**Background**

Survey and inspection crews need to carry small loads to places that they can't reach on foot, flying by the picture from the aircraft. They need a 7-inch long-range FPV quadcopter. They supply their own batteries and ground equipment. The maker produces small machined and moulded components. It doesn't cut carbon-fibre laminate, and it assembles by hand.

**Goals**

- Carry 2 kg under the body as a rated payload, and 2.5 kg at most.
- Hover steadily at a take-off mass of 4 kg, with a battery of up to 0.9 kg on top.
- Give at least twice that weight in thrust, in short bursts, for control in gusts.
- Let the pilot set the camera by hand from level to 40° up, for fast forward flight.
- Hold control and video over 10 km of open terrain, and report its position.
- Let a crew change a damaged arm or motor in the field with hand tools and no soldering.

**Constraints**

- Volume: 50,000 a year.
- Mass: at most 650 g without battery.
- Size: within 330 x 330 x 50 mm without propellers and antennas, to fit the carrying case.
- Environment: dry weather, with dust and grass at take-off.
- Supply: six-cell battery, 22.2 V nominal and 25.2 V full, with an XT60 plug.
- Ground equipment: 5.8 GHz analog video and 915 MHz control.
- Spares that crews already hold must fit:
  - propellers with a 5 mm bore and M5 nut
  - motors with four M3 screws on a 19 mm circle
  - flight electronics on a 30.5 mm square of M3
  - cameras 19 mm wide with an M2 thread in each side
  - video antennas with an SMA thread
- Few mirrored pairs of parts, since assemblers mix them up.

**Design reasoning**

**What the loads come to**

At 4 kg each rotor hovers on 4 x 9.81 / 4 = 9.8 N. Twice the weight is 19.6 N a rotor. I size the structure for 25 N at each motor.

**Decisions**

1. **Rotors wider apart than they are long.** The motors stand 215 mm apart fore and aft and 248 mm across. The 178 mm discs then clear each other by 37 and 70 mm, and stay 124 - 89 = 35 mm from the centreline, outside a top plate about 41 mm wide. A 215 mm square would bring the blade tips within about 2 mm of the nose standoffs. A 248 mm square fits the case, but its arms are 11 mm longer and about a third softer beyond their clamp.

2. **Four separate arms between two plates.** A one-piece frame has fewer joints, but one broken arm would scrap it and mean stripping the aircraft. Here a bottom plate and a clamp plate grip each root with two M3 bolts. A cross slot in the root passes a stack screw at any corner, so one arm serves all four.

3. **Arms in aluminium 7075-T6, 5 mm thick.** Phenolic laminate has about an eighth of its stiffness; even a solid arm would be some four times softer.
   - A flute 3.4 mm deep in the underside leaves a channel with walls of about 2.2 mm, and saves mass.
   - The stress peaks where the flute begins: 25 N x 104 mm x 3.24 mm / 76 mm⁴ = 111 MPa, far below the yield of about 500 MPa. Fatigue at the flute's rim has to be worked out.
   - I estimate that the tip rises 1.9 mm at 22 N, and that the arm rings near 65 Hz. Both are still to be tested.
   - A slim loop reaches 27 mm beyond the motor's axis, so a low obstacle meets it before the motor.

4. **Plates in phenolic laminate, 2.5 mm thick.** Bottom and clamp plate work as the skins of a sandwich, 7.5 mm between middles. Across the waist they carry 2 x 25 x 107.5 / 7.5 = 717 N each. Over about 33 x 2.5 mm of remaining section that is 9 MPa, and more beside the holes. Along the centreline it is 2 x 25 x 124 / 7.5 = 827 N, but over a longer section.

5. **Direct-drive motors of 1,350 rpm/V.** This winding gives 7.1 mN m/A.
   - The propeller should hover on 0.13 N m at 14,500 rpm, which takes 18 A.
   - At 21,500 rpm thrust grows with speed squared, to 9.8 x (21.5 / 14.5)² = 22 N, on 0.28 N m.
   - The motor is rated at 0.14 N m steady and 0.30 N m peak.
   - A 1,700 rpm/V winding would need 23 A to hover, and the speed controller bears only 20 A a motor steadily. One of 900 rpm/V couldn't reach 21,500 rpm on 22.2 V even unloaded.

6. **A rotor that lifts off by hand.** Two shielded 604 bearings are pressed into the motor base, and the shaft slides in them. A screw, washer and O-ring under the lower bearing hold the rotor and preload the bearings. Thrust passes through that O-ring into the lower bearing, the base and its four screws.

7. **Three-bladed propellers in PA6-GF30.** A pitch of 3.5 inches favours lift over speed. The glass-filled nylon fills a trailing edge of 0.5 mm. Two hands are unavoidable, because the rotors' torques must cancel.

8. **Two boards on one 30.5 mm square.** The speed controller lies below and the flight controller above, on silicone dampers that keep vibration from the sensors. Stack screws end at 33 mm and the top plate starts at 35.5 mm, so standoffs of 22.5 mm suffice. The nose has no clamp plate or arm beneath it, and takes 30 mm ones.

9. **Camera between two cheeks.** Two M2 screws clamp 2 mm cheeks to the camera and hold its tilt by friction. A flat, upright obstacle that passes between the propellers meets the cheeks before the lens at every working tilt, though by only about 0.4 mm at the worst one.

10. **Radios aft, battery current forward.** A TPU tail mount carries the video mast, the control dipole and the positioning module. Mast and module lean 35° aft, so they stand upright when the aircraft pitches forward. The battery leads stay 115 mm from the compass.

**Wiring**

- Two 12 AWG leads join the XT60 to the speed controller. A 1,000 µF capacitor is tied to that board, so that it moves with it on the dampers.
- Three leads run to an MR60 connector on each arm, and three more to the motor. A motor therefore unplugs. The pins carry 15 A rms in hover and 15 x 0.28 / 0.13 = 32 A rms at full thrust; they bear 30 A steadily and 60 A briefly. An MR30 would bear only 15 A and 30 A. I draw the pair 20 mm wide and 8 mm high and count 10 g for it; a sample has to confirm both.
- The camera harness has a slack bight for the whole tilt.
- The positioning module's harness and the video mast's coaxial lead enter the tail mount through an arch in its front.

**How the pieces are made**

- **Plates and cheeks:** routed. Tab slots have relieved corners for a round cutter.
- **Arms:** blanked from 5 mm strip; holes, guard and flute are milled, then the arm is tumbled and anodised.
- **Standoffs, motor bases, bells, flux rings:** turned; base and bell are also milled.
- **Shafts:** cold-headed, thread rolled, tapped, hardened and ground.
- **Propellers and tail mount:** injection moulded, with draft; the mount needs two slides.
- **Boards:** etched, placed and reflowed.
- **Bought:** stators, magnets, bearings, camera, radios, antennas, connectors and fasteners.

**Order of assembly**

1. Press twelve nuts into the clamp plate and screw on six short standoffs.
2. Add arms, bottom plate, arm bolts, stack screws and the two long standoffs.
3. Build and balance each rotor, slide it into its base and stator, and screw the motor to its arm.
4. Fit the speed controller with its capacitor, the battery lead, the flight controller and the lock nuts.
5. Fit video transmitter and receiver, then plug in the harnesses.
6. Push the loaded tail mount over the rear standoffs, and set the camera and cheeks into the bottom plate.
7. Close the top plate, screw on the mast, and fit the propellers last.

**Check against the brief**

The model below still lacks the payload clamp, the legs and the battery straps that I call for here. All three hold up its release.

| Target | Verdict |
|---|---|
| Payload 2 kg, 2.5 kg at most | Missed: the rotors lift it, but there is no payload clamp and only 3 mm of ground clearance, so crews need their own straps and a launch stand. The bottom plate must get a locking clamp that centres the load, and legs that reach below the clamped load. Both must come off for the case, and their strength has to be worked out |
| Steady hover at 4 kg | To be tested. The estimate leaves almost no reserve: 0.13 of 0.14 N m. A load hung off centre takes some rotors above that. How far off centre the clamp may hold a load within 0.14 N m has to be worked out. The battery's straps must still be added; the top plate has slots for one at its nose, and the hold on 0.9 kg must be calculated |
| Thrust twice the weight | 4 x 22 / 39.2 = 2.2, to be tested. After 3 s above 60 A the flight controller holds the supply to 60 A, the XT60's rating |
| Camera level to 40° up | Met; it turns freely from 8° down to 103° up |
| 10 km links, position | Module fitted; range to be tested |
| Field repair | Met for arms, and for spare motors that carry the MR60 plug. Open for those that crews already hold: they must be asked whether theirs have bare leads, which need the plug soldered on beforehand. An arm also needs one stack screw out, with the top plate off to hold its nut |
| 650 g | Open: about 585 g, plus some 35 g of wires, as it stands. Whether clamp, legs and straps fit in the other 30 g has to be worked out |
| 330 x 330 x 50 mm | Met: about 271 x 291 x 44 mm |
| Dry weather, dust, grass | Bearings are shielded; dust life to be tested. Grass is open: the blades turn only about 30 mm above the ground, so the legs must also lift them clear of it |
| Supply, radio bands and spares | Met: XT60 and 25.2 V; 5.8 GHz and 915 MHz; M5 stud, four M3 on a 19 mm circle, 30.5 mm square of M3, cheeks 19 mm apart with M2 screws, SMA jack |
| No carbon laminate | Met |
| Few mirrored pairs | Met; only the propellers are handed |
| 50,000 a year | Processes chosen for it; routing time to be tested |

**Trade-offs I accept, all but one**

- Pitch times speed is 88.9 mm x 358 rev/s = 32 m/s, or about 115 km/h. This is a load carrier, not a racer.
- Hovering at 4 kg draws 41 A, so each ampere-hour lasts about 1.5 minutes. Long range needs a lighter load.
- The speed controller needs the propellers' wash, and can't bear these loads for long in still air. This one stays open: the discs pass beside the body, so how much air reaches the board in a 4 kg hover must be settled before release.
- The arms' 65 Hz lies below the 242 Hz of hovering rotors, but each start passes through it.

design.py (build123d, millimetres) builds the pieces and their assembly, and ends with product, the parts list, where each made piece names the folder of its shop programs. Its other words: bodies: what moves as one, the first standing still; joins: how the copies of a body hold; joints: a tree, each at 0 in the pose drawn; holds_by: the pair that keeps a setting, or hand, or load; cables: drawn only; order: each copy with the way it comes from, and how far; show: about six seconds of the product at work; in_place: wound, tied or threaded where it sits; carries: the load of its use; yearly: how many are made in a year; spec: the ratings, loads, sizes and flows of such a product; drives: what moves each axis; tools: tool points with their payload; balances: it walks, flies, swims or balances. Part 1 of 2:

FILE: design.py
"""7-inch long-range FPV quadcopter. +x is aft, +y the aircraft's right; it stands on the heads of its arm bolts."""
import functools
import math

from build123d import *


# An arm bends 1.9 under the full thrust of 22 N, with 97 MPa where its flute begins, and rings at about 65 Hz with its motor.
MOTOR_X, MOTOR_Y = 107.5, 124
ARM_L = math.hypot(MOTOR_X, MOTOR_Y)
ARM_ANGLE = math.degrees(math.atan2(MOTOR_Y, MOTOR_X))
PLATE_T, ARM_T, CHEEK_T = 2.5, 5, 2
BOTTOM_Z = 3
ARM_Z = BOTTOM_Z + PLATE_T
CLAMP_Z = ARM_Z + ARM_T
BAY_Z = CLAMP_Z + PLATE_T
STANDOFF_D, STANDOFF_LONG = 5, 30
STANDOFF_SHORT = STANDOFF_LONG - ARM_T - PLATE_T
STANDOFF_THREAD, STANDOFF_DRILL = 6.5, 9  # depths at each end
TOP_Z = ARM_Z + STANDOFF_LONG
NOSE_POST, STACK_POST, TAIL_POST = (-97, 14.5), (27, 14.5), (104.5, 8)
M2_CLEAR, M25_CLEAR, M3_CLEAR, M3_CORE = 2.2, 2.7, 3.2, 2.5
PRESS_NUT_HOLE = 4.2
ARM_ROOT_W, ARM_NECK_W, ARM_NECK = 15.2, 11, 147
ARM_BOLTS = (33, 44)  # along the arm
LOBE_END = 50  # how far the plates reach along each arm
WAIST_Y = 24  # the plates' edge between two arms
ROOT_GAP, ROOT_END, ROOT_R = 0.25, 5, 2.5  # each side of the joint where two roots butt; their blunt end
ROOT_SLOT = 3.4  # across the root: it passes the stack screw at any of the four corners
PAD_LOBE_R, SHAFT_HOLE = 4, 8
GUARD_FROM, GUARD_L, GUARD_TIP = 11, 27, 3  # from the motor's axis; half of the tip's width
GUARD_T, GUARD_RAIL = 3, 1.8  # the guard is a slim loop, lower than the motor pad
ARM_FILLET = 1  # at the guard's step and round the flute's floor
FLUTE, FLUTE_DEEP = ((60, 5.2), (143, 3.4)), 3.4
STACK = 30.5  # flight stack pattern, four M3
SPARE_X, SPARES = -56, (20, 25.5)  # two spare square patterns of M2 in the front bay
CUTOUT_X, CUTOUT, CUTOUT_SCREWS, M25_SINK = 91.5, (7.5, 15), 22, 5  # spare cross slot in the top plate, between two countersunk holes
STRAP_X, STRAP_Y, STRAP_L, STRAP_W = -80, 15, 12, 1.8
TAB_PLAY, RELIEF_R = 0.15, 0.8
TOP_TAB, FOOT_TAB = (-88, 3), (-86, 10)  # middle and length of the cheeks' tabs

# ---- Camera: 19 mm micro class
CAMERA_W, CAMERA_FRONT, CAMERA_BACK = 19, 3, 8
LENS_D, LENS_L, GLASS_D = 14, 16, 10.5
CAMERA_X, CAMERA_Z, CAMERA_TILT, PIVOT_HOLE = -102, 25, 40, 2.1
CHEEK_Y = (CAMERA_W + CHEEK_T) / 2

# ---- Motor 2807, 1350 rpm/V, 12 teeth and 14 poles; heights count from the underside of its base
MOTOR_D, MOTOR_PCD = 33.3, 19  # four M3 on a 19 circle
FOOT_T, FOOT_LOBE_R, FOOT_HUB_R = 3, 3, 8.5
STATOR_BORE, GLUE_PLAY, TUBE_TOP, LEDGE_D, SHOULDER_D = 14, 0.04, 13.5, 15.6, 10.4
TUBE_D = STATOR_BORE - GLUE_PLAY
BEARING_BORE, BEARING_D, BEARING_W, INNER_RING_D = 4, 12, 4, 6.6  # bearing 604
BALL_D, BALL_PCD, BALL_PLAY = 2, 7.8, 0.02
BEARING_Z = (2, TUBE_TOP - BEARING_W)
STATOR_D, STATOR_H, STATOR_Z, TEETH = 28, 7, 5, 12  # the coils clear the mounting screws by 0.8
LEAD_D, LEAD_PITCH, LEAD_END = 2.8, 2.9, 11  # the three leads end under the coils
AIR_GAP, MAGNET_T, MAGNET_ARC, POLES = 0.2, 1.2, 19, 14  # the flux ring behind them is 1.25 thick, and stays under its knee
RING_BORE = STATOR_D + 2 * (AIR_GAP + MAGNET_T)
RING_Z, RING_TOP = LEAD_D + 1, 13.6  # the ring turns 1 clear of the leads
SHAFT_PRESS, RING_PRESS, BEARING_PRESS = 0.03, 0.05, 0.01  # interference of the bell on the shaft and in the flux ring, and of the bearings in the base
SEAT_BORE, JOURNAL_D = BEARING_D - BEARING_PRESS, BEARING_BORE - 0.007  # N7 holds the outer rings; g5 slides in the inner ones, so that the O-ring preloads them and the bell lifts off by hand
SPIGOT_Z, SPIGOT_BORE = STATOR_Z + STATOR_H, 29.2
PRONG_Z, MAGNET_PLAY = SPIGOT_Z - 1.5, 0.05  # the spigot ends in prongs that space the magnets, with this play each side
RIM_TOP, DOME_TOP, SEAT_Z, SEAT_D, HUB_BORE = 14.6, 16.8, 18.5, 11, 5.5
SPOKES, SPOKE_W, WINDOW_IN, WINDOW_OUT, WINDOW_R = 6, 2.2, 6.6, 14.4, 1.4
COLLAR_D, COLLAR_TOP = 6.5, 14.7
CUSHION = 0.8  # the O-ring's 1 mm cord as squeezed under the lower bearing
SHAFT_END, SHAFT_TOP, THREAD_Z, STUD_D = BEARING_Z[0] - CUSHION, 33, 23.5, 5  # M5 propeller thread
SHAFT_TAP, SHAFT_DRILL, WASHER_T = 5.5, 7.5, 0.5  # M2.5 in the lower end
LEAD_IN = 0.3

# ---- Propeller 7 x 3.5, three blades, glass-filled nylon; heights count from the underside of the hub
PROP_D, BLADES = 178, 3
PROP_HUB_D, PROP_HUB_H, PROP_BORE = 13.6, 7, 5.1  # for an M5 propeller shaft
HUB_DRAFT, BORE_DRAFT = 0.2, 0.07  # a side, over the hub's height
BLADE_LAND, BLADE_CAMBER = 0.5, 0.042  # thickness of the trailing edge; camber, as a share of the chord
BLADE_NOSE = 0.25  # radius of the leading edge
BLADE = [  # radius; leading edge y, z; trailing edge y, z; thickness
    (3.2, 5.2, 5.4, -4.6, 1.6, 2.8),
    (8, 6.2, 5.7, -4.8, 1.5, 2.6),
    (14, 7.2, 6.1, -5.6, 1.4, 2.2),
    (20, 8.2, 6.2, -6.4, 1.3, 2.0),
    (28, 9.2, 6.3, -7.2, 1.1, 1.8),
    (36, 9.7, 6.3, -6.9, 1.2, 1.6),
    (45, 9.9, 6.2, -5.8, 1.6, 1.4),
    (55, 9.6, 5.9, -4.5, 2.1, 1.3),
    (65, 8.5, 5.3, -3.5, 2.4, 1.1),
    (73, 7.2, 4.7, -3.1, 2.6, 1.0),
    (80, 5.4, 4.1, -2.8, 2.7, 0.8),
    (85, 3.6, 3.6, -2.7, 2.7, 0.7),
    (PROP_D / 2, 1.0, 3.2, -2.1, 2.8, 0.6),
]
HUB_POCKETS, HUB_POCKET_D, HUB_POCKET_DEEP = 9, 1.8, 5.4  # cored from below; a web, not a pocket, lies behind the middle of each blade
NUT_H = 6
ROTORS = {  # corner (x, y), hand (1 turns anticlockwise from above), angle of one blade
    "rear right": ((1, 1), 1, 48),
    "front left": ((-1, -1), 1, 99),
    "front right": ((-1, 1), -1, 20),
    "rear left": ((1, -1), -1, 72),
}

# ---- Stack
BOARD_T, DAMPER_HOLE, DAMPER_D, DAMPER_SHORT, DAMPER_LONG = 1.6, 4, 6, 2.4, 3.5
DAMPER_SQUEEZE = 0.35  # of each flange, under the lock nut
ESC_W, ESC_L, ESC_TAB_W, FC_W, BOARD_R = 40.5, 44.5, 32, 37, 3
PRESS_NUT_H, LOCK_NUT_H = 1.5, 4
ESC_Z = BAY_Z + PRESS_NUT_H + DAMPER_SHORT - DAMPER_SQUEEZE  # a press nut holds each stack screw tight in the frame, and the dampers stand on it
FC_Z = ESC_Z + BOARD_T + 2 * (DAMPER_LONG - DAMPER_SQUEEZE)
STACK_NUT_Z = FC_Z + BOARD_T + DAMPER_SHORT - DAMPER_SQUEEZE
PHASE_X, PHASE_PITCH, PHASE_HOLE = 18.2, 3.9, 1.6  # six motor pads at the front edge and six at the rear
BATTERY_PADS, BATTERY_HOLE = {"plus": (2.5, 20.8), "minus": (9.8, 20.8)}, 3
CAP_PADS, CAP_HOLE = {"plus": (-11.2, 22.4), "minus": (-14.2, 22.4)}, 1
CAP_D, CAP_L, CAP_LEG, CAP_PITCH, CAP_SLEEVE = 12.5, 20, 0.6, 5, 1.4  # 1000 uF 35 V, with silicone sleeves on its legs
CAP_Y, CAP_Z = ESC_L - ESC_W / 2 + CAP_D / 2, ESC_Z - CAP_SLEEVE / 2  # between the right arms, against the edge of the battery tab
TIE_W, TIE_T, TIE_AT, TIE_HOLE = 2.5, 1, (-3, 20.8), 3.2  # the cable tie that holds it there, so that it floats with the board
SH_DEPTH, SH_H, SH_PROUD, SH_GRIP = 4.25, 2.9, 1.5, 0.04  # JST SH side-entry sockets, 1 mm pitch
SOCKETS = {  # board, pins, middle of the mouth (x, y), the way that it faces, on top or underneath
    "esc": ("esc", 8, (-5.5, -18), -90, 1),
    "fc": ("fc", 8, (-5.5, -17.5), -90, -1),
    "camera": ("fc", 3, (-17.5, -5), 180, 1),
    "gnss": ("fc", 6, (17.5, -6), 0, 1),
    "receiver": ("fc", 4, (17.5, 3.5), 0, 1),
    "video": ("fc", 4, (17.5, -6), 0, -1),
}
USB_X, WIRE_D = 6, 0.7

# ---- Connectors and radios
MR60_AT, MR60_W, MR60_H, MR60_L, MR60_COVER, MR60_PITCH = 79, 20, 8, 18, 5, 6
VTX_X, VTX_W, VTX_EAR, VTX_H, VTX_FINS, VTX_SEAM = 60, 36, 6, 8, 3, 2
MMCX_D, MMCX_L = 5, 8
XT60_W, XT60_H, XT60_L, XT60_PITCH, XT60_CUP, XT60_CAP = 8.2, 15.8, 16, 7.2, 4.5, 6.5
XT60_AT, BATTERY_LEAD_D = (-65, 15.8), 4.2  # until a battery is plugged in, its lead is tucked into the front bay, far from the compass
RECEIVER_X, RECEIVER = 92, (11, 18, 3)
GNSS, GNSS_BOARD = (12, 17, 5), 2

# ---- Tail mount: moulded polyurethane, 60 Shore D, drawn along z. u runs aft along its deck, w up the mast
MAST_X, MAST_Z, MAST_LEAN = 137.3, 25.6, 35
TAIL_L, TAIL_W, TAIL_WALL, TAIL_FLARE = 44, 32, 3.2, 8  # the walls flare out from the sleeves over TAIL_FLARE
TAIL_LOW, TAIL_HIGH, TAIL_DRAFT = -8, 30, 1
DECK_FRONT, DECK_END, DECK_T = -10.5, -2.5, 3
SLEEVE_D, SLEEVE_BORE = 8.4, STANDOFF_D - 0.15  # at half height, where the sleeves stretch and grip the standoffs
SLEEVE_DRAFT = 0.11  # a side, over half of the height
HOOD_FRONT, HOOD_BACK, HOOD_TOP, HOOD_UNDER, HOOD_R = -21, -8.5, 2.8, -7.8, 4  # the closed block over the positioning module
HOOD_FOOT, HOOD_BACK_R, HOOD_EDGE = -5.5, 2.5, 0.8  # where its back meets the deck; radii of the rear corners and round the top
GNSS_U, GNSS_ROOF, GNSS_PLAY, GNSS_BEAD = -13.3, 0.4, 0.1, 0.6  # the module goes in from below, and two beads keep it under the roof
NOTCH_W, NOTCH_TOP, NOTCH_R = 11, -4.8, 2.5  # the arch in the block's front, for harness and pigtail
SMA_D, SMA_PITCH, SMA_HEX, SMA_NUT_T, SMA_TOP = 6.35, 0.706, 8, 1.6, 6.5  # SMA, 1/4-36
SMA_HEX_T, SMA_PLAY, SMA_RIB, SMA_BOSS_D, GATE_U = 2, 0.3, (8.4, 1.8), 13, 5.6  # the jack's hexagon sits between two ribs under the deck; the boss ends in a flat for the gate
SMA_ELBOW, SMA_OUTLET = 4.6, (-7.5, -7.2)  # a right-angle jack: its body, and where the pigtail leaves it (u, w)
MAST_L, MAST_D, MAST_CAP_D, MAST_CAP_L, MAST_NUT = 133, 3, 13.2, 13, (2, 9)
DIPOLE_U, DIPOLE_W, DIPOLE_L, DIPOLE_D, DIPOLE_HUB, BALUN_L = -7, -19.5, 142, 1.6, 4, 24.6
DIPOLE_THROAT, DIPOLE_MOUTH = 3.2, 5.2  # the dipole clicks up into both walls, through a throat that gives

UP = (Align.CENTER, Align.CENTER, Align.MIN)
DOWN = (Align.CENTER, Align.CENTER, Align.MAX)
CORNERS = [corner for corner, _, _ in ROTORS.values()]


def pair(x, y):
    return [(x, y), (x, -y)]


def square(side, x=0):
    return [(x + sx * side / 2, sy * side / 2) for sx, sy in CORNERS]


def on_arm(along, across, sx=1, sy=1):
    """A point of the arm at that corner; across counts toward the side of the aircraft."""
    a = math.radians(ARM_ANGLE)
    return sx * (along * math.cos(a) - across * math.sin(a)), sy * (along * math.sin(a) + across * math.cos(a))


def both_sides(half):
    """The corners of a whole outline, from those on the +y side."""
    return half + [(x, -y, r) for x, y, r in reversed(half)]


def rounded(corners):
    """A face through corners (x, y, radius)."""
    with BuildLine(mode=Mode.PRIVATE) as outline:
        FilletPolyline(*[c[:2] for c in corners], radius=[c[2] for c in corners], close=True)
    face = Face(outline.wire())
    return face if face.normal_at().Z > 0 else -face


def turned(profile):
    """The half section (radius, z) of a round piece."""
    return Plane.XZ * Face(Wire.make_polygon(profile))


def tab_slots(tab):
    """Slots for both cheeks' tabs, relieved at the corners for a round cutter."""
    length, width = tab[1] + 2 * TAB_PLAY, CHEEK_T + 2 * TAB_PLAY
    with BuildSketch(mode=Mode.PRIVATE) as slots:
        with Locations(*pair(tab[0], CHEEK_Y)):
            Rectangle(length, width)
            with GridLocations(length - RELIEF_R, width - RELIEF_R, 2, 2):
                Circle(RELIEF_R)
    return slots.sketch


def lobe(sx):
    """The corners of a plate round one arm's root, from the waist outward and back."""
    half, a = ARM_ROOT_W / 2, math.radians(ARM_ANGLE)
    waist = (WAIST_Y - half * math.cos(a)) / math.sin(a)
    return [(*on_arm(waist, half, sx), 3), (*on_arm(LOBE_END, half, sx), 6), (*on_arm(LOBE_END, -half, sx), 6), (*on_arm(39, -half, sx), 3)]


ARM_BOLT_PLACES = [on_arm(along, 0, *corner) for corner in CORNERS for along in ARM_BOLTS]
PRESS_NUT_PLACES = ARM_BOLT_PLACES + square(STACK)
LONG_POSTS = pair(*NOSE_POST)
SHORT_POSTS = pair(*STACK_POST) + pair(-STACK_POST[0], STACK_POST[1]) + pair(*TAIL_POST)
NOSE = [(-100.5, 8.5, 1.5), (-100.5, 18, 4), (-90, 20, 10), (-58, 20, 5), (-54, 17.5, 5)]
TAIL = [(94, 18.6, 8), (109, 11, 4)]


# ---- Frame
def make_bottom_plate():
    with BuildPart() as plate:
        with BuildSketch():
            add(rounded(both_sides([(-95, 4, 3), *NOSE, (-39, 17.5, 3), *lobe(-1)[::-1], *lobe(1)])))  # the rear edge
            with Locations(*pair(STRAP_X - 4, STRAP_Y + 0.5)):
                SlotOverall(STRAP_L, STRAP_W, mode=Mode.SUBTRACT)
            add(tab_slots(FOOT_TAB), mode=Mode.SUBTRACT)
            Circle(7, mode=Mode.SUBTRACT)  # lightening hole under the roots
        extrude(amount=PLATE_T)
        with Locations(*ARM_BOLT_PLACES, *square(STACK), *LONG_POSTS, *SHORT_POSTS[:4]):  # the last four pass a key to the standoffs' screws
            Hole(M3_CLEAR / 2)
        with Locations(*[at for side in SPARES for at in square(side, SPARE_X)]):
            Hole(M2_CLEAR / 2)
    return plate.part


def make_clamp_plate():
    with BuildPart() as plate:
        with BuildSketch():
            add(rounded(both_sides([*lobe(-1)[::-1], *lobe(1)[:3], (40, 19, 7), *TAIL])))  # the web behind the rear arms
            Circle(7, mode=Mode.SUBTRACT)  # air to the speed controller
            with Locations((TIE_AT[0], WAIST_Y + 1)):
                Circle(3, mode=Mode.SUBTRACT)  # clears the capacitor's tie
            with Locations((VTX_X, 0)), GridLocations(9, 0, 3, 1):
                SlotOverall(18, 5, rotation=90, mode=Mode.SUBTRACT)  # air to the video transmitter
        extrude(amount=PLATE_T)
        with Locations(*square(STACK, VTX_X), *SHORT_POSTS):
            Hole(M3_CLEAR / 2)
        with Locations(*PRESS_NUT_PLACES):
            Hole(PRESS_NUT_HOLE / 2)
    return plate.part


def make_top_plate():
    edge = [(-91, 5, 5), *NOSE, (-34.5, 17.5, 5), (-30, 20.3, 5), (-8, 20.3, 5), (-4, 17.5, 5), (4, 17.5, 5), (8, 20.3, 5),
            (30, 20.3, 5), (34.5, 17.5, 5), (53, 17.5, 8), (57, 18.6, 8), *TAIL]
    windows = [[(-38, 2.3, 1), (16, 2.3, 1), (8.5, 10, 2), (-30, 10, 3)],
               [(14.5, 9.5, 1), (23, 1.3, 1), (31.5, 9.5, 1)],
               [(30.5, 2.3, 1), (79.5, 2.3, 1), (72, 10, 3), (38.5, 10, 3)]]
    with BuildPart() as plate:
        with BuildSketch():
            add(rounded(both_sides(edge)))
            for window in windows:
                for side in (1, -1):
                    add(rounded([(x, side * y, r) for x, y, r in window]), mode=Mode.SUBTRACT)
            with Locations(*pair(STRAP_X, STRAP_Y)):
                SlotOverall(STRAP_L, STRAP_W, mode=Mode.SUBTRACT)
            add(tab_slots(TOP_TAB), mode=Mode.SUBTRACT)
            with Locations((CUTOUT_X, 0)):
                RectangleRounded(*CUTOUT, 1, mode=Mode.SUBTRACT)
        extrude(amount=PLATE_T)
        with Locations(*LONG_POSTS, *SHORT_POSTS):
            Hole(M3_CLEAR / 2)
        with Locations((0, 0, PLATE_T)), Locations(*pair(CUTOUT_X, CUTOUT_SCREWS / 2)):
            CounterSinkHole(M25_CLEAR / 2, M25_SINK / 2, counter_sink_angle=90)
    return plate.part


def arm_outline():
    """The corners of the blank, along x from the middle of the aircraft."""
    root, neck, a = ARM_ROOT_W / 2, ARM_NECK_W / 2, math.radians(ARM_ANGLE)
    pad = MOTOR_PCD / 2 * math.sqrt(0.5) + PAD_LOBE_R
    mitre = [(ROOT_END, (ROOT_END * math.cos(a) - ROOT_GAP) / math.sin(a), ROOT_R), ((ROOT_GAP + root * math.sin(a)) / math.cos(a), root, ROOT_R)]  # the two roots of one side meet
    return both_sides([*mitre, (LOBE_END, root, 0), (ARM_NECK, neck, 6), (ARM_L - pad - 1.2, pad, PAD_LOBE_R), (ARM_L - 4, pad, 5), (ARM_L, pad - 1.2, 4), (ARM_L + 4, pad, 5),
                       (ARM_L + 9, pad, 5), (ARM_L + GUARD_L, GUARD_TIP, 3.5)])


def guard_window():
    """It leaves a rail of even width along the guard's edge."""
    (x0, y0, _), (x1, y1, _) = sorted(c for c in arm_outline() if c[1] > 0)[-2:]
    slope = (y1 - y0) / (x1 - x0)
    return rounded(both_sides([(x, y0 + slope * (x - x0) - GUARD_RAIL * math.hypot(1, slope), 1.7) for x in (ARM_L + GUARD_FROM - 0.5, x1 - GUARD_RAIL)]))


def arm_flute():
    (x0, r0), (x1, r1) = FLUTE
    lean = (r0 - r1) / (x1 - x0)
    a, b = [(x + r * lean, r * math.sqrt(1 - lean ** 2)) for x, r in FLUTE]
    with BuildSketch(mode=Mode.PRIVATE) as flute:
        with BuildLine():
            ThreePointArc(a, (x0 - r0, 0), pair(*a)[1])
            Line(pair(*a)[1], pair(*b)[1])
            ThreePointArc(pair(*b)[1], (x1 + r1, 0), b)
            Line(b, a)
        make_face()
    return flute.face()


def root_slot():
    screw = Vector(STACK / 2, STACK / 2).rotate(Axis.Z, -ARM_ANGLE)
    with BuildSketch(mode=Mode.PRIVATE) as slot, Locations((screw.X, 0)):
        SlotCenterToCenter(2 * abs(screw.Y), ROOT_SLOT, rotation=90)
    return slot.face()


def make_arm():
    with BuildPart() as arm:
        extrude(rounded(arm_outline()), amount=ARM_T)
        extrude(arm_flute(), amount=FLUTE_DEEP, dir=(0, 0, 1), mode=Mode.SUBTRACT)
        fillet(arm.edges(Select.LAST).group_by(Axis.Z)[-1], ARM_FILLET)
        with BuildSketch(Plane.XZ), Locations((ARM_L + GUARD_FROM, GUARD_T)):
            RectangleRounded(GUARD_L, ARM_T, ARM_FILLET, align=Align.MIN)
        extrude(amount=MOTOR_D / 2, both=True, mode=Mode.SUBTRACT)
        with BuildSketch():
            add([guard_window(), root_slot()])
        extrude(amount=ARM_T, mode=Mode.SUBTRACT)
        with Locations(*[(along, 0) for along in ARM_BOLTS]):
            Hole(M3_CLEAR / 2)
        with Locations((ARM_L, 0)):
            Hole(SHAFT_HOLE / 2)
            with PolarLocations(MOTOR_PCD / 2, 4, 45):
                Hole(M3_CLEAR / 2)
    return arm.part


def make_cheek():
    """Flat; its x and y are the aircraft's x and z."""
    top, foot = [(tab[0] - tab[1] / 2, tab[0] + tab[1] / 2) for tab in (TOP_TAB, FOOT_TAB)]
    tab_top, tab_foot = TOP_Z + PLATE_T - 0.6, BOTTOM_Z + 0.2
    edge = [(-121, 25, 4), (-109.5, 1.8, 4), (-101, 1.8, 1.5), (-101, ARM_Z, 0), (foot[0], ARM_Z, 0), (foot[0], tab_foot, 0.3), (foot[1], tab_foot, 0.3), (foot[1], ARM_Z, 0),
            (-74, ARM_Z, 1.5), (-83, TOP_Z, 1), (top[1], TOP_Z, 0), (top[1], tab_top, 0.3), (top[0], tab_top, 0.3), (top[0], TOP_Z, 0), (-101, TOP_Z, 0), (-101, 39, 0.8)]
    windows = [[(-113.5, 17.5, 1.5), (-107.5, 7.5, 2), (-95, 9.5, 1.5), (-101, 17.5, 2)],
               [(-89.5, 22, 1), (-89.5, 9, 1), (-79.5, 9, 1)],
               [(-96.5, 32.5, 1.2), (-96.5, 27, 1.2), (-91, 24, 1.2), (-84.5, 24, 1), (-86.5, 32.5, 1.2)]]
    with BuildPart() as cheek:
        with BuildSketch():
            add(rounded(edge))
            for x, way in ((foot[0], -1), (foot[1], 1), (-101, 1)):
                with Locations((x + way * RELIEF_R / 2, ARM_Z - RELIEF_R / 2)):
                    Circle(RELIEF_R, mode=Mode.SUBTRACT)
            for x, way in ((top[0], -1), (top[1], 1), (-101, 1)):
                with Locations((x + way * RELIEF_R / 2, TOP_Z + RELIEF_R / 2)):
                    Circle(RELIEF_R, mode=Mode.SUBTRACT)
            for window in windows:
                add(rounded(window), mode=Mode.SUBTRACT)
            with Locations((CAMERA_X - 2, CAMERA_Z - 4.3)):
                SlotCenterToCenter(9, M2_CLEAR, mode=Mode.SUBTRACT)  # for a camera with two screws a side
        extrude(amount=CHEEK_T)
        with Locations((CAMERA_X, CAMERA_Z), (CAMERA_X - 4, CAMERA_Z)):  # a shorter camera sits in the forward hole
            Hole(PIVOT_HOLE / 2)
    return cheek.part


def make_standoff(length):
    with BuildPart() as post:
        Cylinder(STANDOFF_D / 2, length, align=UP)
        chamfer(post.edges().filter_by(GeomType.CIRCLE), 0.2)
        for end in (Plane.XY, Plane.XY.offset(length).reverse()):
            with Locations(end):
                Cylinder(1.5, STANDOFF_THREAD, align=UP, mode=Mode.SUBTRACT)
                Cylinder(M3_CORE / 2, STANDOFF_DRILL, align=UP, mode=Mode.SUBTRACT)
    return post.part


def make_long_standoff():
    return make_standoff(STANDOFF_LONG)


def make_short_standoff():
    return make_standoff(STANDOFF_SHORT)


MAST = Pos(MAST_X, 0, MAST_Z) * Rot(0, MAST_LEAN, 0)
TAIL_FOOT = Pos(TAIL_POST[0], 0, BAY_Z)
DECK = Plane(TAIL_FOOT.inverse() * MAST)


def across(y):
    """The plane of the mount's side views, (u, w), at that y; it faces -y."""
    return Plane(DECK.from_local_coords((0, y, 0)), DECK.x_dir, (0, -1, 0))


def tail_room():
    """The room between the two walls, which narrows upward by the draft."""
    half, post = TAIL_W / 2 - TAIL_WALL, TAIL_POST[1]
    with BuildPart(mode=Mode.PRIVATE) as room:
        extrude(rounded(both_sides([(TAIL_L, half, 0), (TAIL_FLARE, half, 5), (1, post, 2), (-SLEEVE_D, post, 0)])), amount=TAIL_HIGH - TAIL_LOW, taper=TAIL_DRAFT)
    return Pos(0, 0, TAIL_LOW) * room.part


def sleeve_bore(half):
    """The upper (1) or lower (-1) half of both bores; each opens toward its end."""
    middle, bore = STANDOFF_SHORT / 2, SLEEVE_BORE / 2
    mouth = bore + SLEEVE_DRAFT
    with BuildPart(mode=Mode.PRIVATE) as pin:
        revolve(turned([(0, 0), (bore, 0), (mouth, half * (middle - 0.8)), (mouth + 0.4, half * middle), (0, half * middle)]), Axis.Z)  # with a lead-in
    return [Pos(*at, middle) * pin.part for at in pair(0, TAIL_POST[1])]


def hood_hollow():
    """The module's room under the roof, open straight downward, and the arch in front of it."""
    front, back, side = GNSS_U - GNSS[0] / 2 - GNSS_PLAY, GNSS_U + GNSS[0] / 2 + GNSS_PLAY, GNSS[1] / 2 + GNSS_PLAY
    deep, slant = GNSS_ROOF - HOOD_UNDER + 1, math.tan(math.radians(MAST_LEAN + TAIL_DRAFT))
    with BuildPart(mode=Mode.PRIVATE) as hollow:
        with BuildSketch(across(0)):
            Polygon((front, GNSS_ROOF), (front, GNSS_ROOF - deep), (back + deep * slant, GNSS_ROOF - deep), (back, GNSS_ROOF), align=None)
        extrude(amount=side, both=True)
        with BuildSketch(Plane(DECK.from_local_coords((HOOD_FRONT, 0, NOTCH_TOP)), (0, 1, 0), DECK.x_dir)):
            add(rounded(both_sides([(0, NOTCH_W / 2, NOTCH_R), (HOOD_UNDER - NOTCH_TOP - 1, NOTCH_W / 2, 0)])), rotation=90)
        extrude(amount=front - HOOD_FRONT)
    return hollow.part


def make_hood():
    slant = math.tan(math.radians(MAST_LEAN + 2 * TAIL_DRAFT))
    with BuildPart() as hood:
        with BuildSketch(across(0)):
            Polygon((HOOD_FRONT, HOOD_UNDER), (HOOD_BACK, HOOD_UNDER), (HOOD_BACK, -1), (HOOD_FOOT + slant, -1), (HOOD_FOOT - HOOD_TOP * slant, HOOD_TOP), (HOOD_FRONT, HOOD_TOP), align=None)
        extrude(amount=TAIL_W / 2, both=True)
        add(tail_room(), mode=Mode.INTERSECT)
        for end, radius in ((0, HOOD_R), (-1, HOOD_BACK_R)):
            face = hood.faces().sort_by(Axis(DECK.origin, DECK.x_dir))[end]
            fillet([edge for edge in face.edges() if abs(edge.center().Y) > 1], radius)
        fillet(hood.faces().sort_by(Axis(DECK.origin, DECK.z_dir))[-1].edges(), HOOD_EDGE)
    return hood.part


def make_tail_mount():
    """Origin between the feet of the rear standoffs."""
    side = [(-30.9, -14, 0), (-22.8, -25, 0), (-3.5, -25, 1), (0.5, -21, 2), (0.5, 0, 3), (DECK_FRONT, 0, 0.5), (DECK_FRONT, -9, 2), (-14, -13.3, 3)]
    windows = [[(-8.2, -3.3, 0.5), (-8.2, -9.5, 0.5), (-2.7, -3.3, 0.5)], [(-1.5, -5, 0.5), (-8.2, -12.5, 0.5), (-1.5, -12.5, 0.5)],
               [(-18, -19.5, 0.4), (-16.6, -20.6, 0.4), (-13.9, -16.9, 0.4), (-16, -16.6, 0.4)], [(-15.4, -21.6, 0.4), (-13.4, -22.2, 0.4), (-11.3, -19.3, 0.4), (-12.7, -17.9, 0.4)]]
    outside, root = TAIL_W / 2, TAIL_POST[1] + SLEEVE_D / 2 - 0.6
    room, hood, hollow = tail_room(), make_hood(), hood_hollow()
    with BuildPart() as deck:
        with BuildSketch(DECK), Locations((DECK_END, 0)):
            Rectangle(DECK_END - HOOD_BACK + 1, TAIL_W, align=(Align.MAX, Align.CENTER))
        extrude(amount=-DECK_T)
        add(room, mode=Mode.INTERSECT)
        with BuildSketch(DECK):
            Circle(SMA_BOSS_D / 2)
        extrude(amount=-DECK_T)
        with BuildSketch(DECK.offset(-DECK_T)), Locations(*pair(DECK_END, (SMA_HEX + SMA_PLAY + SMA_RIB[1]) / 2)):
            Rectangle(*SMA_RIB)
        extrude(amount=-SMA_HEX_T)
        with BuildSketch(DECK):
            Circle((SMA_D + SMA_PLAY) / 2)  # for an SMA bulkhead jack
        extrude(amount=-DECK_T, mode=Mode.SUBTRACT)
        split(bisect_by=Plane.YZ.offset(DECK.from_local_coords((GATE_U, 0, 0)).X), keep=Keep.BOTTOM)
    with BuildPart() as mount:
        with BuildSketch(across(0)):
            add(rounded(side))
            for window in windows:
                add(rounded(window), mode=Mode.SUBTRACT)
            with Locations((DIPOLE_U, DIPOLE_W)):
                Circle(DIPOLE_HUB / 2, mode=Mode.SUBTRACT)  # seat for the dipole, with its throat and a flared mouth
                add(rounded(both_sides([(0, DIPOLE_THROAT / 2, 0), (2.5, DIPOLE_THROAT / 2, 0), (6, DIPOLE_MOUTH / 2, 0)])), rotation=-90, mode=Mode.SUBTRACT)
        extrude(amount=outside, both=True)
        with BuildSketch(Plane.XY.offset(TAIL_LOW)):
            add(rounded(both_sides([(0, root, 0), (TAIL_FLARE, outside, 8), (TAIL_L - 2, outside, 0)])))
        extrude(amount=TAIL_HIGH - TAIL_LOW, mode=Mode.INTERSECT)
        add(room, mode=Mode.SUBTRACT)
        add([deck.part, hood])
        add(hollow, mode=Mode.SUBTRACT)
        with Locations(DECK), Locations(*[(*at, GNSS_ROOF - GNSS[2] - GNSS_BEAD) for at in pair(GNSS_U - 1, GNSS[1] / 2 + GNSS_PLAY)]):
            Cylinder(GNSS_BEAD, GNSS[0] / 2, rotation=(0, 90, 0))
        with Locations(*pair(0, TAIL_POST[1])):
            Cone(SLEEVE_D / 2 - SLEEVE_DRAFT, SLEEVE_D / 2 + SLEEVE_DRAFT, STANDOFF_SHORT, align=UP)
        add(sleeve_bore(1) + sleeve_bore(-1), mode=Mode.SUBTRACT)
    return mount.part


# ---- Motor
def base_profile():
    """Half section of the motor base as turned."""
    seat, shoulder, tube, foot = SEAT_BORE / 2, SHOULDER_D / 2, TUBE_D / 2, MOTOR_PCD / 2 + FOOT_LOBE_R
    low, high = BEARING_Z[0] + BEARING_W, BEARING_Z[1]
    return [(seat + LEAD_IN, 0), (foot, 0), (foot, FOOT_T), (LEDGE_D / 2, FOOT_T), (LEDGE_D / 2, STATOR_Z), (tube, STATOR_Z), (tube, TUBE_TOP - LEAD_IN), (tube - LEAD_IN, TUBE_TOP),
            (seat + LEAD_IN, TUBE_TOP), (seat, TUBE_TOP - LEAD_IN), (seat, high), (shoulder, high), (shoulder, low), (seat, low), (seat, LEAD_IN)]


def foot_scallops():
    """What is milled from the foot between its four lugs; the leads leave through one of them."""
    with BuildSketch(mode=Mode.PRIVATE) as scallops:
        with PolarLocations(FOOT_HUB_R + 5.5, 4):
            Circle(5.5)
    return scallops.sketch


def make_motor_base():
    with BuildPart() as base:
        revolve(turned(base_profile()), Axis.Z)
        extrude(foot_scallops(), amount=FOOT_T, mode=Mode.SUBTRACT)
        with PolarLocations(MOTOR_PCD / 2, 4, 45):
            Cylinder(1.5, FOOT_T, align=UP, mode=Mode.SUBTRACT)
    return base.part


def bell_profile():
    """Half section of the bell as turned."""
    bore, rim, spigot, seat = HUB_BORE / 2, MOTOR_D / 2, (RING_BORE + RING_PRESS) / 2, SEAT_D / 2
    return [(bore, SEAT_Z), (seat - LEAD_IN, SEAT_Z), (seat, SEAT_Z - LEAD_IN), (seat, DOME_TOP), (rim - 1, RIM_TOP + 0.7), (rim, RIM_TOP), (rim, RING_TOP), (spigot, RING_TOP),
            (spigot, PRONG_Z + LEAD_IN), (spigot - LEAD_IN, PRONG_Z), (SPIGOT_BORE / 2, PRONG_Z), (SPIGOT_BORE / 2, RIM_TOP - 0.8), (seat, COLLAR_TOP), (bore + LEAD_IN, COLLAR_TOP), (bore, COLLAR_TOP + LEAD_IN)]


def bell_window():
    """One of the air windows between the spokes."""
    with BuildSketch(mode=Mode.PRIVATE) as window:
        Circle(WINDOW_OUT)
        Circle(WINDOW_IN, mode=Mode.SUBTRACT)
        tip, spread = SPOKE_W / 2 / math.sin(math.pi / SPOKES), math.tan(math.pi / SPOKES)
        Polygon((tip, 0), (tip + MOTOR_D, -MOTOR_D * spread), (tip + MOTOR_D, MOTOR_D * spread), align=None, mode=Mode.INTERSECT)
        fillet(window.vertices().filter_by(lambda v: abs(v.Y) > 0.1), WINDOW_R)
    return window.face()


def magnet_notch():
    """The room of one magnet between two prongs; its flanks run out past both faces of the spigot."""
    spread, tip = math.tan(math.radians(MAGNET_ARC / 2)), -MAGNET_PLAY / math.sin(math.radians(MAGNET_ARC / 2))
    return rounded(both_sides([(x, (x - tip) * spread, 0) for x in (SPIGOT_BORE / 2 - 2, RING_BORE / 2 + 2)]))


def make_bell():
    with BuildPart() as bell:
        revolve(turned(bell_profile()), Axis.Z)
        with BuildSketch(Plane.XY.offset(PRONG_Z)):
            with PolarLocations(0, POLES):
                add(magnet_notch())
        extrude(amount=SPIGOT_Z - PRONG_Z, mode=Mode.SUBTRACT)
        with BuildSketch(Plane.XY.offset(SPIGOT_Z)):
            with PolarLocations(0, SPOKES):
                add(bell_window())
        extrude(amount=SEAT_Z - SPIGOT_Z, mode=Mode.SUBTRACT)
    return bell.part


def make_flux_ring():
    with BuildPart() as ring:
        with BuildSketch(Plane.XY.offset(RING_Z)):
            Circle(MOTOR_D / 2)
            Circle(RING_BORE / 2, mode=Mode.SUBTRACT)
        extrude(amount=RING_TOP - RING_Z)
        rims = ring.edges().filter_by(GeomType.CIRCLE).group_by(Axis.Z)
        chamfer([*rims[0], rims[-1].sort_by(SortBy.RADIUS)[0]], LEAD_IN)  # the bell enters from above, the magnets from below
    return ring.part


def make_shaft():
    journal, seat, stud = JOURNAL_D / 2, (HUB_BORE + SHAFT_PRESS) / 2, STUD_D / 2
    with BuildPart() as shaft:
        revolve(turned([(0, SHAFT_END), (journal - 0.2, SHAFT_END), (journal, SHAFT_END + 0.2), (journal, TUBE_TOP), (COLLAR_D / 2, TUBE_TOP), (COLLAR_D / 2, COLLAR_TOP), (seat, COLLAR_TOP),
                        (seat, SEAT_Z - 0.8), (stud, SEAT_Z - 0.3), (stud, SHAFT_TOP - 0.5), (stud - 0.5, SHAFT_TOP), (0, SHAFT_TOP)]), Axis.Z)
        with Locations((0, 0, SHAFT_END)):
            Cylinder(1.25, SHAFT_TAP, align=UP, mode=Mode.SUBTRACT)
            Cylinder(2.05 / 2, SHAFT_DRILL, align=UP, mode=Mode.SUBTRACT)
    return shaft.part


def make_ring(bore, outside, height):
    with BuildPart() as ring:
        Cylinder(outside / 2, height, align=UP)
        Hole(bore / 2)
    return ring.part


def make_outer_ring():
    with BuildPart() as ring:
        add(make_ring(INNER_RING_D + 0.2, BEARING_D, BEARING_W))
        with Locations((0, 0, BEARING_W / 2)):
            Torus(BALL_PCD / 2, BALL_D / 2)  # shields and row of balls are drawn as one with the ring
    return ring.part


def make_inner_ring():
    with BuildPart() as ring:
        add(make_ring(BEARING_BORE, INNER_RING_D, BEARING_W))
        with Locations((0, 0, BEARING_W / 2)):
            Torus(BALL_PCD / 2, BALL_D / 2 + BALL_PLAY, mode=Mode.SUBTRACT)  # raceway
    return ring.part


def make_stator_core():
    with BuildPart() as core:
        with BuildSketch(Plane.XY.offset(STATOR_Z)):
            Circle(STATOR_D / 2)
            Circle(STATOR_D / 2 - 0.9, mode=Mode.SUBTRACT)
            with PolarLocations(STATOR_D / 2, TEETH, 180 / TEETH):
                Rectangle(3, 1.6, mode=Mode.SUBTRACT)  # slot mouths between the pole shoes
            with PolarLocations(10.6, TEETH):
                Rectangle(5.6, 2)
            Circle(8.4)
            Circle(STATOR_BORE / 2, mode=Mode.SUBTRACT)
        extrude(amount=STATOR_H)
    return core.part


def make_windings():
    middle = STATOR_Z + STATOR_H / 2
    with BuildPart() as coil:
        for radius, width in ((8.5, 4.2), (12.7, 5.6)):
            with BuildSketch(Plane.YZ.offset(radius)), Locations((0, middle)):
                RectangleRounded(width, STATOR_H + 2.4, 1.5)
        loft()
        with Locations((10.6, 0, middle)):
            Box(6, 2, STATOR_H, mode=Mode.SUBTRACT)
    with BuildPart() as windings:
        with PolarLocations(0, TEETH):
            add(coil.part)
        with Locations((0, 0, STATOR_Z - 0.9)):
            add(make_ring(17.6, 19.6, 0.6))  # the wires that link the coils
        with Locations((-LEAD_END, 0, STATOR_Z)), GridLocations(0, LEAD_PITCH, 1, 3):
            Cylinder(0.7, STATOR_Z - LEAD_D / 4, align=DOWN)  # the three phase ends
    return windings.part


def make_magnet():
    with BuildPart() as magnet:
        with BuildSketch(Plane.XZ), Locations((RING_BORE / 2 - MAGNET_T / 2, STATOR_Z + STATOR_H / 2)):
            Rectangle(MAGNET_T, STATOR_H)
        revolve(axis=Axis.Z, revolution_arc=MAGNET_ARC)
    return magnet.part


def make_o_ring():
    with BuildPart() as ring:
        Torus(BEARING_BORE / 2 + 0.5, 0.5)
    return ring.part


# ---- Propeller
def blade_line(row, hand, face):
    """Points from the trailing to the leading edge, on the upper face (1), the middle line (0) or the lower face (-1)."""
    r, lead_y, lead_z, trail_y, trail_z, thick = row
    points = []
    for s in (0, 0.2, 0.4, 0.6, 0.8, 1):
        middle = trail_z + (lead_z - trail_z) * s + 4 * BLADE_CAMBER * (lead_y - trail_y) * s * (1 - s)
        edge = BLADE_LAND / 2 + (BLADE_NOSE - BLADE_LAND / 2) * s
        half = edge + (thick / 2 - edge) * math.sin(math.pi * s ** 1.5) ** 0.8 * (s < 1)
        points.append(Vector(r, hand * (trail_y + (lead_y - trail_y) * s), middle + face * half))
    return points


def blade_section(row, hand):
    upper, lower = blade_line(row, hand, 1), blade_line(row, hand, -1)
    steps = list(range(len(upper)))
    nose = Edge.make_three_point_arc(upper[-1], (upper[-1] + lower[-1]) / 2 + Vector(0, hand * 0.7 * BLADE_NOSE, 0), lower[-1])
    tail = Edge.make_three_point_arc(lower[0], (upper[0] + lower[0]) / 2 - Vector(0, hand * 0.3 * BLADE_LAND, 0), upper[0])
    return Face(Wire([Edge.make_spline(upper, parameters=steps), nose, Edge.make_spline(lower[::-1], parameters=steps), tail]))


def hub_pockets():
    with BuildPart(mode=Mode.PRIVATE) as pockets:
        with PolarLocations((PROP_HUB_D + PROP_BORE) / 4, HUB_POCKETS, 180 / HUB_POCKETS):
            Cone(HUB_POCKET_D / 2, HUB_POCKET_D / 2 - 0.1, HUB_POCKET_DEEP, align=UP)
    return pockets.part


@functools.cache
def make_blade(hand):
    with BuildPart() as blade:
        loft([blade_section(row, hand) for row in BLADE])
    return blade.part


@functools.cache
def make_propeller(hand):
    hub, bore, blade = PROP_HUB_D / 2, PROP_BORE / 2, make_blade(hand)
    with BuildPart() as propeller:
        revolve(turned([(bore + BORE_DRAFT, 0), (hub, 0), (hub - HUB_DRAFT, PROP_HUB_H), (bore, PROP_HUB_H)]), Axis.Z)
        with PolarLocations(0, BLADES):
            add(blade)
        add(hub_pockets(), mode=Mode.SUBTRACT)
    return propeller.part


def make_anticlockwise_propeller():
    return make_propeller(1)


def make_clockwise_propeller():
    return make_propeller(-1)


# ---- Boards
def make_speed_controller():
    with BuildPart() as board:
        with BuildSketch():
            half, tab = ESC_W / 2, ESC_TAB_W / 2
            side = [(half, -half, BOARD_R), (half, half, BOARD_R), (tab, half, 1), (tab, ESC_L - half, 1)]  # the battery tab
            add(rounded(side + [(-x, y, r) for x, y, r in reversed(side)]))
        extrude(amount=BOARD_T)
        with Locations(*square(STACK)):
            Hole(DAMPER_HOLE / 2)
        with Locations(*CAP_PADS.values()):
            Hole(CAP_HOLE / 2)
        with Locations(*BATTERY_PADS.values()):
            Hole(BATTERY_HOLE / 2)
        with Locations(TIE_AT):
            Hole(TIE_HOLE / 2)
        with GridLocations(2 * PHASE_X, PHASE_PITCH, 2, 6):
            Hole(PHASE_HOLE / 2)
    return board.part


def make_flight_controller():
    with BuildPart() as board:
        with BuildSketch():
            RectangleRounded(FC_W, FC_W, BOARD_R)
        extrude(amount=BOARD_T)
        with Locations(*square(STACK)):
            Hole(DAMPER_HOLE / 2)
    return board.part


def make_damper():
    """Origin at the board's underside; the short flange is below."""
    bore, waist, flange, top = 1.5, DAMPER_HOLE / 2, DAMPER_D / 2, BOARD_T + DAMPER_LONG
    with BuildPart() as damper:
        revolve(turned([(bore, -DAMPER_SHORT), (flange - 0.5, -DAMPER_SHORT), (flange, 0.5 - DAMPER_SHORT), (flange, 0), (waist, 0), (waist, BOARD_T),
                        (flange, BOARD_T), (flange, top - 0.5), (flange - 0.5, top), (bore, top)]), Axis.Z)
    return damper.part


def make_capacitor():
    """Origin on the axis of the can, which lies along x; the legs run under the battery tab, sleeved as far as its holes."""
    with BuildPart() as capacitor:
        Cylinder(CAP_D / 2, CAP_L, rotation=(0, 90, 0))
        fillet(capacitor.edges().filter_by(GeomType.CIRCLE), 0.8)
        for (x, y), side in ((CAP_PADS["plus"], -1), (CAP_PADS["minus"], 1)):
            y, start = y - CAP_Y, side * CAP_PITCH / 2
            with BuildLine() as leg:
                FilletPolyline((1 - CAP_L / 2, start), (x, start), (x, y - CAP_SLEEVE / 2), radius=1)
            with BuildSketch(Plane(leg.line @ 0, z_dir=leg.line % 0)):
                Circle(CAP_SLEEVE / 2)
            sweep(path=leg.wire())
            with Locations((x, y, 0)):
                Cylinder(CAP_LEG / 2, CAP_SLEEVE / 2 + BOARD_T + 0.6, align=UP)
    return capacitor.part


def make_cable_tie():
    """Origin on the capacitor's axis; it runs round the can and through the battery tab."""
    with BuildSketch(Plane.YZ, mode=Mode.PRIVATE) as bundle:
        Circle(CAP_D / 2)
        with Locations((TIE_AT[1] + TIE_T - CAP_Y, ESC_Z - CAP_Z)):
            Rectangle(2, BOARD_T, align=Align.MIN)
        make_hull()
    with BuildPart() as tie:
        extrude(offset(bundle.sketch, TIE_T, mode=Mode.PRIVATE) - bundle.sketch, amount=TIE_W / 2, both=True)
        with Locations((0, 0, -CAP_D / 2 - 1.9)):
            Box(4.7, 5, 3.6)  # ratchet head
    return tie.part


def plug_room(pins, grip=0):
    """The part of an SH plug that enters its socket, with its key; the mouth is at x = 0 and faces +x."""
    with BuildPart(mode=Mode.PRIVATE) as room:
        with Locations((-1.6, 0, 0)):
            Box(3.2, pins + 0.6 - grip, 1.7)
        with Locations((-1.6, 0, -0.5)):
            Box(3.2, pins + 1.2, 0.7)
    return room.part


def make_socket(pins):
    with BuildPart() as socket:
        with Locations((-SH_DEPTH / 2, 0, 0)):
            Box(SH_DEPTH, pins + 2, SH_H)
        add(plug_room(pins, SH_GRIP), mode=Mode.SUBTRACT)
    return socket.part


def make_plug(pins):
    with BuildPart() as plug:
        add(plug_room(pins))
        with Locations((SH_PROUD / 2, 0, 0)):
            Box(SH_PROUD, pins + 2, 2.2)
    return plug.part


# ---- Bought units
def make_motor_connector(male):
    """One half of an MR60 pair, from the joint at x = 0 toward +x; the male's nose enters the female."""
    with BuildPart() as half:
        with BuildSketch(Plane.YZ):
            RectangleRounded(MR60_W, MR60_H, 1.5)
        extrude(amount=MR60_L / 2)
        with BuildSketch(Plane.YZ):
            RectangleRounded(MR60_W - 1.6, MR60_H - 1.4, 1)
        extrude(amount=-4 if male else 4, mode=Mode.ADD if male else Mode.SUBTRACT)
    return half.part


def make_connector_cover():
    with BuildPart() as cover:
        with BuildSketch(Plane.YZ.offset(MR60_L / 2)):
            RectangleRounded(MR60_W, MR60_H, 1.5)
            with GridLocations(MR60_PITCH, 0, 3, 1):
                Circle(1.8, mode=Mode.SUBTRACT)
        extrude(amount=MR60_COVER)
    return cover.part


def make_battery_plug():
    """XT60 for a lead. The mouth faces -x, and the solder cups start at x = 0, one above the other."""
    w, h = XT60_W / 2 - 0.7, XT60_H / 2 - 0.7
    with BuildPart() as plug:
        with BuildSketch(Plane.YZ):
            RectangleRounded(XT60_W, XT60_H, 0.8)
        extrude(amount=-XT60_L)
        with BuildSketch(Plane.YZ.offset(-XT60_L)):
            Polygon((-w, -h), (w, -h), (w, h - 2), (w - 2, h), (2 - w, h), (-w, h - 2), align=None)  # keyed by two cut corners
            with Locations(*pair(0, XT60_PITCH / 2)):
                Circle(1.75, mode=Mode.SUBTRACT)
        extrude(amount=8, mode=Mode.SUBTRACT)
        with BuildSketch(Plane.YZ), Locations(*pair(0, XT60_PITCH / 2)):
            Circle(BATTERY_LEAD_D / 2)
        extrude(amount=XT60_CUP)
    return plug.part


def make_plug_cap():
    """Clips on the XT60 and covers both solder joints."""
    with BuildPart() as cap:
        with BuildSketch(Plane.YZ):
            RectangleRounded(XT60_W, XT60_H, 0.8)
            with Locations(*pair(0, XT60_PITCH / 2)):
                Circle(BATTERY_LEAD_D / 2 + 0.2, mode=Mode.SUBTRACT)
        extrude(amount=XT60_CAP)
    return cap.part


CAMERA_SOCKET = Pos(CAMERA_BACK, 0, 4)


def make_camera():
    """Origin on the tilt axis; it looks along -x."""
    with BuildPart() as case:
        with BuildSketch(Plane.YZ.offset(-CAMERA_FRONT)):
            RectangleRounded(CAMERA_W, CAMERA_W, 2.5)
        extrude(amount=CAMERA_FRONT + CAMERA_BACK)
        chamfer(case.edges().group_by(Axis.X)[0], 0.8)
        for d, start, end in ((15, CAMERA_FRONT, 6), (12, 6, 7), (14.6, 7, 8.2), (12, 8.2, 10.5), (LENS_D, 10.5, LENS_L - 1.2)):  # holder, lock ring and M12 lens
            with BuildSketch(Plane.YZ.offset(-start)):
                Circle(d / 2)
            extrude(amount=start - end)
        for side in (1, -1):
            with Locations((0, side * (CAMERA_W / 2 - 2), 0)):
                Cylinder(1, 4, rotation=(90, 0, 0), mode=Mode.SUBTRACT)
        with Locations(CAMERA_SOCKET):
            add(plug_room(3, SH_GRIP), mode=Mode.SUBTRACT)
    return case.part


def make_lens():
    with BuildPart() as glass:
        with BuildSketch(Plane.XZ):
            with BuildLine():
                Polyline((0, 1.8), (0, 0), (GLASS_D / 2, 0), (GLASS_D / 2, 0.8))
                TangentArc((0, 1.8), (GLASS_D / 2, 0.8), tangent=(1, 0))
            make_face()
        revolve(axis=Axis.Z)
    return glass.part


VTX_SOCKET = Pos(-VTX_W / 2, -6, 8.5) * Rot(0, 0, 180)
VTX_COAX = Pos(VTX_W / 2, -8.5, 8.3) * Rot(0, 90, 0)


def make_video_transmitter():
    with BuildPart() as case:
        with BuildSketch():
            RectangleRounded(VTX_W, VTX_W, 2.7)
            with Locations(*pair(0, VTX_W / 2)):
                Rectangle(24, 5, mode=Mode.SUBTRACT)
        extrude(amount=VTX_H)
        with Locations((0, 0, VTX_EAR)), Locations(*square(STACK + 2)):
            Box(8.6, 8.6, VTX_H, align=UP, mode=Mode.SUBTRACT)  # room for the screws' heads
        with GridLocations(5.2, 0, 4, 1):
            Box(1.6, VTX_W, 4.5, align=UP, mode=Mode.SUBTRACT)  # air channels underneath
        with Locations((0, 0, VTX_SEAM)), Locations(*pair(0, VTX_W / 2 - 2.5)):
            Box(24, 0.8, 0.6, mode=Mode.SUBTRACT)  # seam between base and cover
        with Locations((0, 0, VTX_H)):
            Box(VTX_W, 23, VTX_FINS, align=UP)
            with GridLocations(2.6, 0, 10, 1):
                Box(1.4, VTX_W, VTX_FINS, align=UP, mode=Mode.SUBTRACT)  # fins on top
        with Locations(*square(STACK)):
            Hole(M3_CLEAR / 2)
        with Locations(VTX_SOCKET):
            add(plug_room(4, SH_GRIP), mode=Mode.SUBTRACT)
        with Locations(VTX_COAX):
            Cylinder(1.2, 3, align=DOWN, mode=Mode.SUBTRACT)  # MMCX socket
    return case.part

def make_pigtail_plug():
    with BuildPart() as plug:
        Cylinder(MMCX_D / 2, MMCX_L, align=UP)
        fillet(plug.edges().filter_by(GeomType.CIRCLE), 1)
        Cylinder(1.2, 3, align=DOWN)
    return plug.part


def make_receiver():
    with BuildPart() as receiver:
        Box(*RECEIVER, align=UP)
        fillet(receiver.edges().filter_by(Axis.Y), 0.8)  # in shrink sleeve
    return receiver.part


def make_gnss():
    with BuildPart() as module:
        with BuildSketch():
            RectangleRounded(*GNSS[:2], 1)
        extrude(amount=GNSS_BOARD)
        with BuildSketch():
            RectangleRounded(GNSS[0] - 0.4, GNSS[0] - 0.4, 1.5)  # ceramic patch
        extrude(amount=GNSS[2])
    return module.part


def make_sma_jack():
    """Origin on top of the deck."""
    with BuildPart() as jack:
        with Locations((0, 0, -DECK_T)):
            Cylinder(SMA_D / 2, DECK_T + SMA_TOP, align=UP)
        with BuildSketch(Plane.XY.offset(-DECK_T)):
            RegularPolygon(SMA_HEX / 2, 6, major_radius=False)
        extrude(amount=-SMA_HEX_T)
        with Locations((0, 0, -DECK_T - SMA_HEX_T)):
            Box(SMA_ELBOW, SMA_ELBOW, SMA_ELBOW, align=DOWN)
        with BuildSketch(Plane.YZ), Locations((0, SMA_OUTLET[1])):
            Circle(1.4)  # crimp ferrule
        extrude(amount=SMA_OUTLET[0])
    return jack.part


def make_mast():
    low, cap = MAST_NUT[1], MAST_L - MAST_CAP_L
    with BuildPart() as mast:
        revolve(turned([(0, SMA_TOP), (SMA_D / 2, SMA_TOP), (SMA_D / 2, low), (2.8, low), (2.7, 22), (MAST_D / 2, 30), (MAST_D / 2, cap - 5), (MAST_D / 2 + 0.7, cap - 2.5), (MAST_CAP_D / 2 - 1.5, cap),
                        (MAST_CAP_D / 2, cap), (MAST_CAP_D / 2, MAST_L), (0, MAST_L)]), Axis.Z)
        fillet(mast.edges().filter_by(GeomType.CIRCLE).group_by(SortBy.RADIUS)[-1], 1.1)
    return mast.part


def make_dipole():
    with BuildPart() as dipole:
        with Locations(Rot(90, 0, 0)):
            Cylinder(DIPOLE_D / 2, DIPOLE_L)
            Cylinder(DIPOLE_HUB / 2, TAIL_W + 3)
            Cylinder(DIPOLE_HUB / 2 + 0.8, BALUN_L)  # balun, between the mount's walls
            with Locations((0, 0, DIPOLE_L / 2 - 8.5), (0, 0, 8.5 - DIPOLE_L / 2)):
                Cylinder(1.5, 17)  # end sleeves
    return dipole.part


# ---- Fasteners
def make_cap_screw(d, length):
    head, key = {2: (3.8, 1.5), 3: (5.5, 2.5)}[d]
    with BuildPart() as screw:
        Cylinder(head / 2, d, align=UP)
        chamfer(screw.edges().group_by(Axis.Z)[-1], d / 12)
        Cylinder(d / 2, length, align=DOWN)
        with BuildSketch(Plane.XY.offset(d)):
            RegularPolygon(key / 2, 6, major_radius=False)
        extrude(amount=-0.55 * d, mode=Mode.SUBTRACT)
    return screw.part


def make_button_screw(d, length):
    head, high, key = {2.5: (4.7, 1.4, 1.5), 3: (5.7, 1.65, 2)}[d]
    with BuildPart() as screw:
        with BuildSketch(Plane.XZ):
            with BuildLine():
                Polyline((0.22 * head, high), (0, high), (0, -length), (d / 2, -length), (d / 2, 0), (head / 2, 0), (head / 2, 0.25))
                RadiusArc((0.22 * head, high), (head / 2, 0.25), 0.55 * head)
            make_face()
        revolve(axis=Axis.Z)
        with BuildSketch(Plane.XY.offset(high)):
            RegularPolygon(key / 2, 6, major_radius=False)
        extrude(amount=-0.65 * high, mode=Mode.SUBTRACT)
    return screw.part


def make_nut(d, flats, height):
    with BuildPart() as nut:
        with BuildSketch():
            RegularPolygon(flats / 2, 6, major_radius=False)
            Circle(d / 2, mode=Mode.SUBTRACT)
        extrude(amount=height)
    return nut.part


def make_press_nut():
    with BuildPart() as nut:
        Cylinder(6.3 / 2, PRESS_NUT_H, align=UP)
        Cylinder(PRESS_NUT_HOLE / 2, 0.9, align=DOWN)
        Hole(1.5)
    return nut.part


def make_lock_nut():
    with BuildPart() as nut:
        add(make_nut(3, 5.5, 2.4))
        revolve(turned([(1.5, 2.4), (2.6, 2.4), (2.6, LOCK_NUT_H - 0.4), (2.2, LOCK_NUT_H), (1.5, LOCK_NUT_H)]), Axis.Z)  # the collar round its nylon ring
    return nut.part


def make_propeller_nut():
    with BuildPart() as nut:
        add(make_nut(STUD_D, 8, NUT_H - 1.5))
        revolve(turned([(STUD_D / 2, 0), (5.9, 0), (5.9, 1), (3.9, 1.9), (3.9, NUT_H - 0.7), (3.3, NUT_H), (STUD_D / 2, NUT_H)]), Axis.Z)
    return nut.part


# ---- Places
FLIP = Rot(180, 0, 0)
ARM_TURNS = [math.degrees(math.atan2(sy * MOTOR_Y, sx * MOTOR_X)) for sx, sy in CORNERS]
ARMS = [Pos(0, 0, ARM_Z) * Rot(0, 0, turn) for turn in ARM_TURNS]
MOTORS = [Rot(0, 0, turn) * Pos(ARM_L, 0, CLAMP_Z) for turn in ARM_TURNS]
BELLS = [Pos(sx * MOTOR_X, sy * MOTOR_Y, CLAMP_Z) * Rot(0, 0, blade) for (sx, sy), _, blade in ROTORS.values()]
CONNECTORS = [Rot(0, 0, turn) * Pos(MR60_AT, 0, CLAMP_Z + MR60_H / 2) for turn in ARM_TURNS]
CAMERA = Pos(CAMERA_X, 0, CAMERA_Z) * Rot(0, CAMERA_TILT, 0)
PIVOTS = [CAMERA * Pos(0, side * (CAMERA_W / 2 + CHEEK_T), 0) * Rot(-90 * side, 0, 0) for side in (1, -1)]
LENS = CAMERA * Pos(1.2 - LENS_L, 0, 0) * Rot(0, -90, 0)
VTX = Pos(VTX_X, 0, BAY_Z)
XT60 = Pos(*XT60_AT, ARM_Z + XT60_H / 2)
MOUTHS = {name: Pos(*at, {"esc": ESC_Z, "fc": FC_Z}[board] + BOARD_T / 2 + side * (BOARD_T + SH_H) / 2) * Rot(0, 0, way) * Rot(90 - 90 * side, 0, 0)
          for name, (board, _, at, way, side) in SOCKETS.items()}

if __name__ == "__main__":
    arm, cheek, long_standoff, short_standoff = make_arm(), make_cheek(), make_long_standoff(), make_short_standoff()
    base, bell, flux_ring, shaft, magnet, core, windings = make_motor_base(), make_bell(), make_flux_ring(), make_shaft(), make_magnet(), make_stator_core(), make_windings()
    outer_ring, inner_ring = make_outer_ring(), make_inner_ring()
    o_ring, washer, propeller_nut = make_o_ring(), make_ring(M25_CLEAR, 6.5, WASHER_T), make_propeller_nut()
    frame_screw, motor_screw, small_screw, vtx_screw = make_button_screw(3, 8), make_button_screw(3, 8), make_button_screw(2.5, 5), make_button_screw(3, 12)
    arm_bolt, stack_screw, camera_screw = make_cap_screw(3, 12), make_cap_screw(3, 30), make_cap_screw(2, 5)
    press_nut, lock_nut, steel_nut, damper = make_press_nut(), make_lock_nut(), make_nut(3, 5.5, 2.4), make_damper()
    male, female, cover = make_motor_connector(True), make_motor_connector(False), make_connector_cover()
    assembly = Compound(children=[
        Pos(0, 0, BOTTOM_Z) * make_bottom_plate(),  # Bottom plate-1
        Pos(0, 0, CLAMP_Z) * make_clamp_plate(),  # Clamp plate-1
        Pos(0, 0, TOP_Z) * make_top_plate(),  # Top plate-1
        *[place * arm for place in ARMS],  # Arm
        *[Pos(0, side * CHEEK_Y + CHEEK_T / 2, 0) * Rot(90, 0, 0) * cheek for side in (1, -1)],  # Camera cheek
        *[Pos(*at, ARM_Z) * long_standoff for at in LONG_POSTS],  # Long standoff
        *[Pos(*at, BAY_Z) * short_standoff for at in SHORT_POSTS],  # Short standoff
        *[Pos(*at, z) * FLIP * frame_screw for z, posts in ((BOTTOM_Z, LONG_POSTS), (CLAMP_Z, SHORT_POSTS)) for at in posts],  # Lower screw
        *[Pos(*at, TOP_Z + PLATE_T) * frame_screw for at in LONG_POSTS + SHORT_POSTS],  # Top screw
        *[Pos(*at, BAY_Z) * press_nut for at in PRESS_NUT_PLACES],  # Press nut
        *[Pos(*at, BOTTOM_Z) * FLIP * arm_bolt for at in ARM_BOLT_PLACES],  # Arm bolt
        *[place * base for place in MOTORS],  # Motor base
        *[place * core for place in MOTORS],  # Stator core
        *[place * windings for place in MOTORS],  # Stator windings
        *[place * Pos(0, 0, z) * outer_ring for place in MOTORS for z in BEARING_Z],  # Bearing outer ring
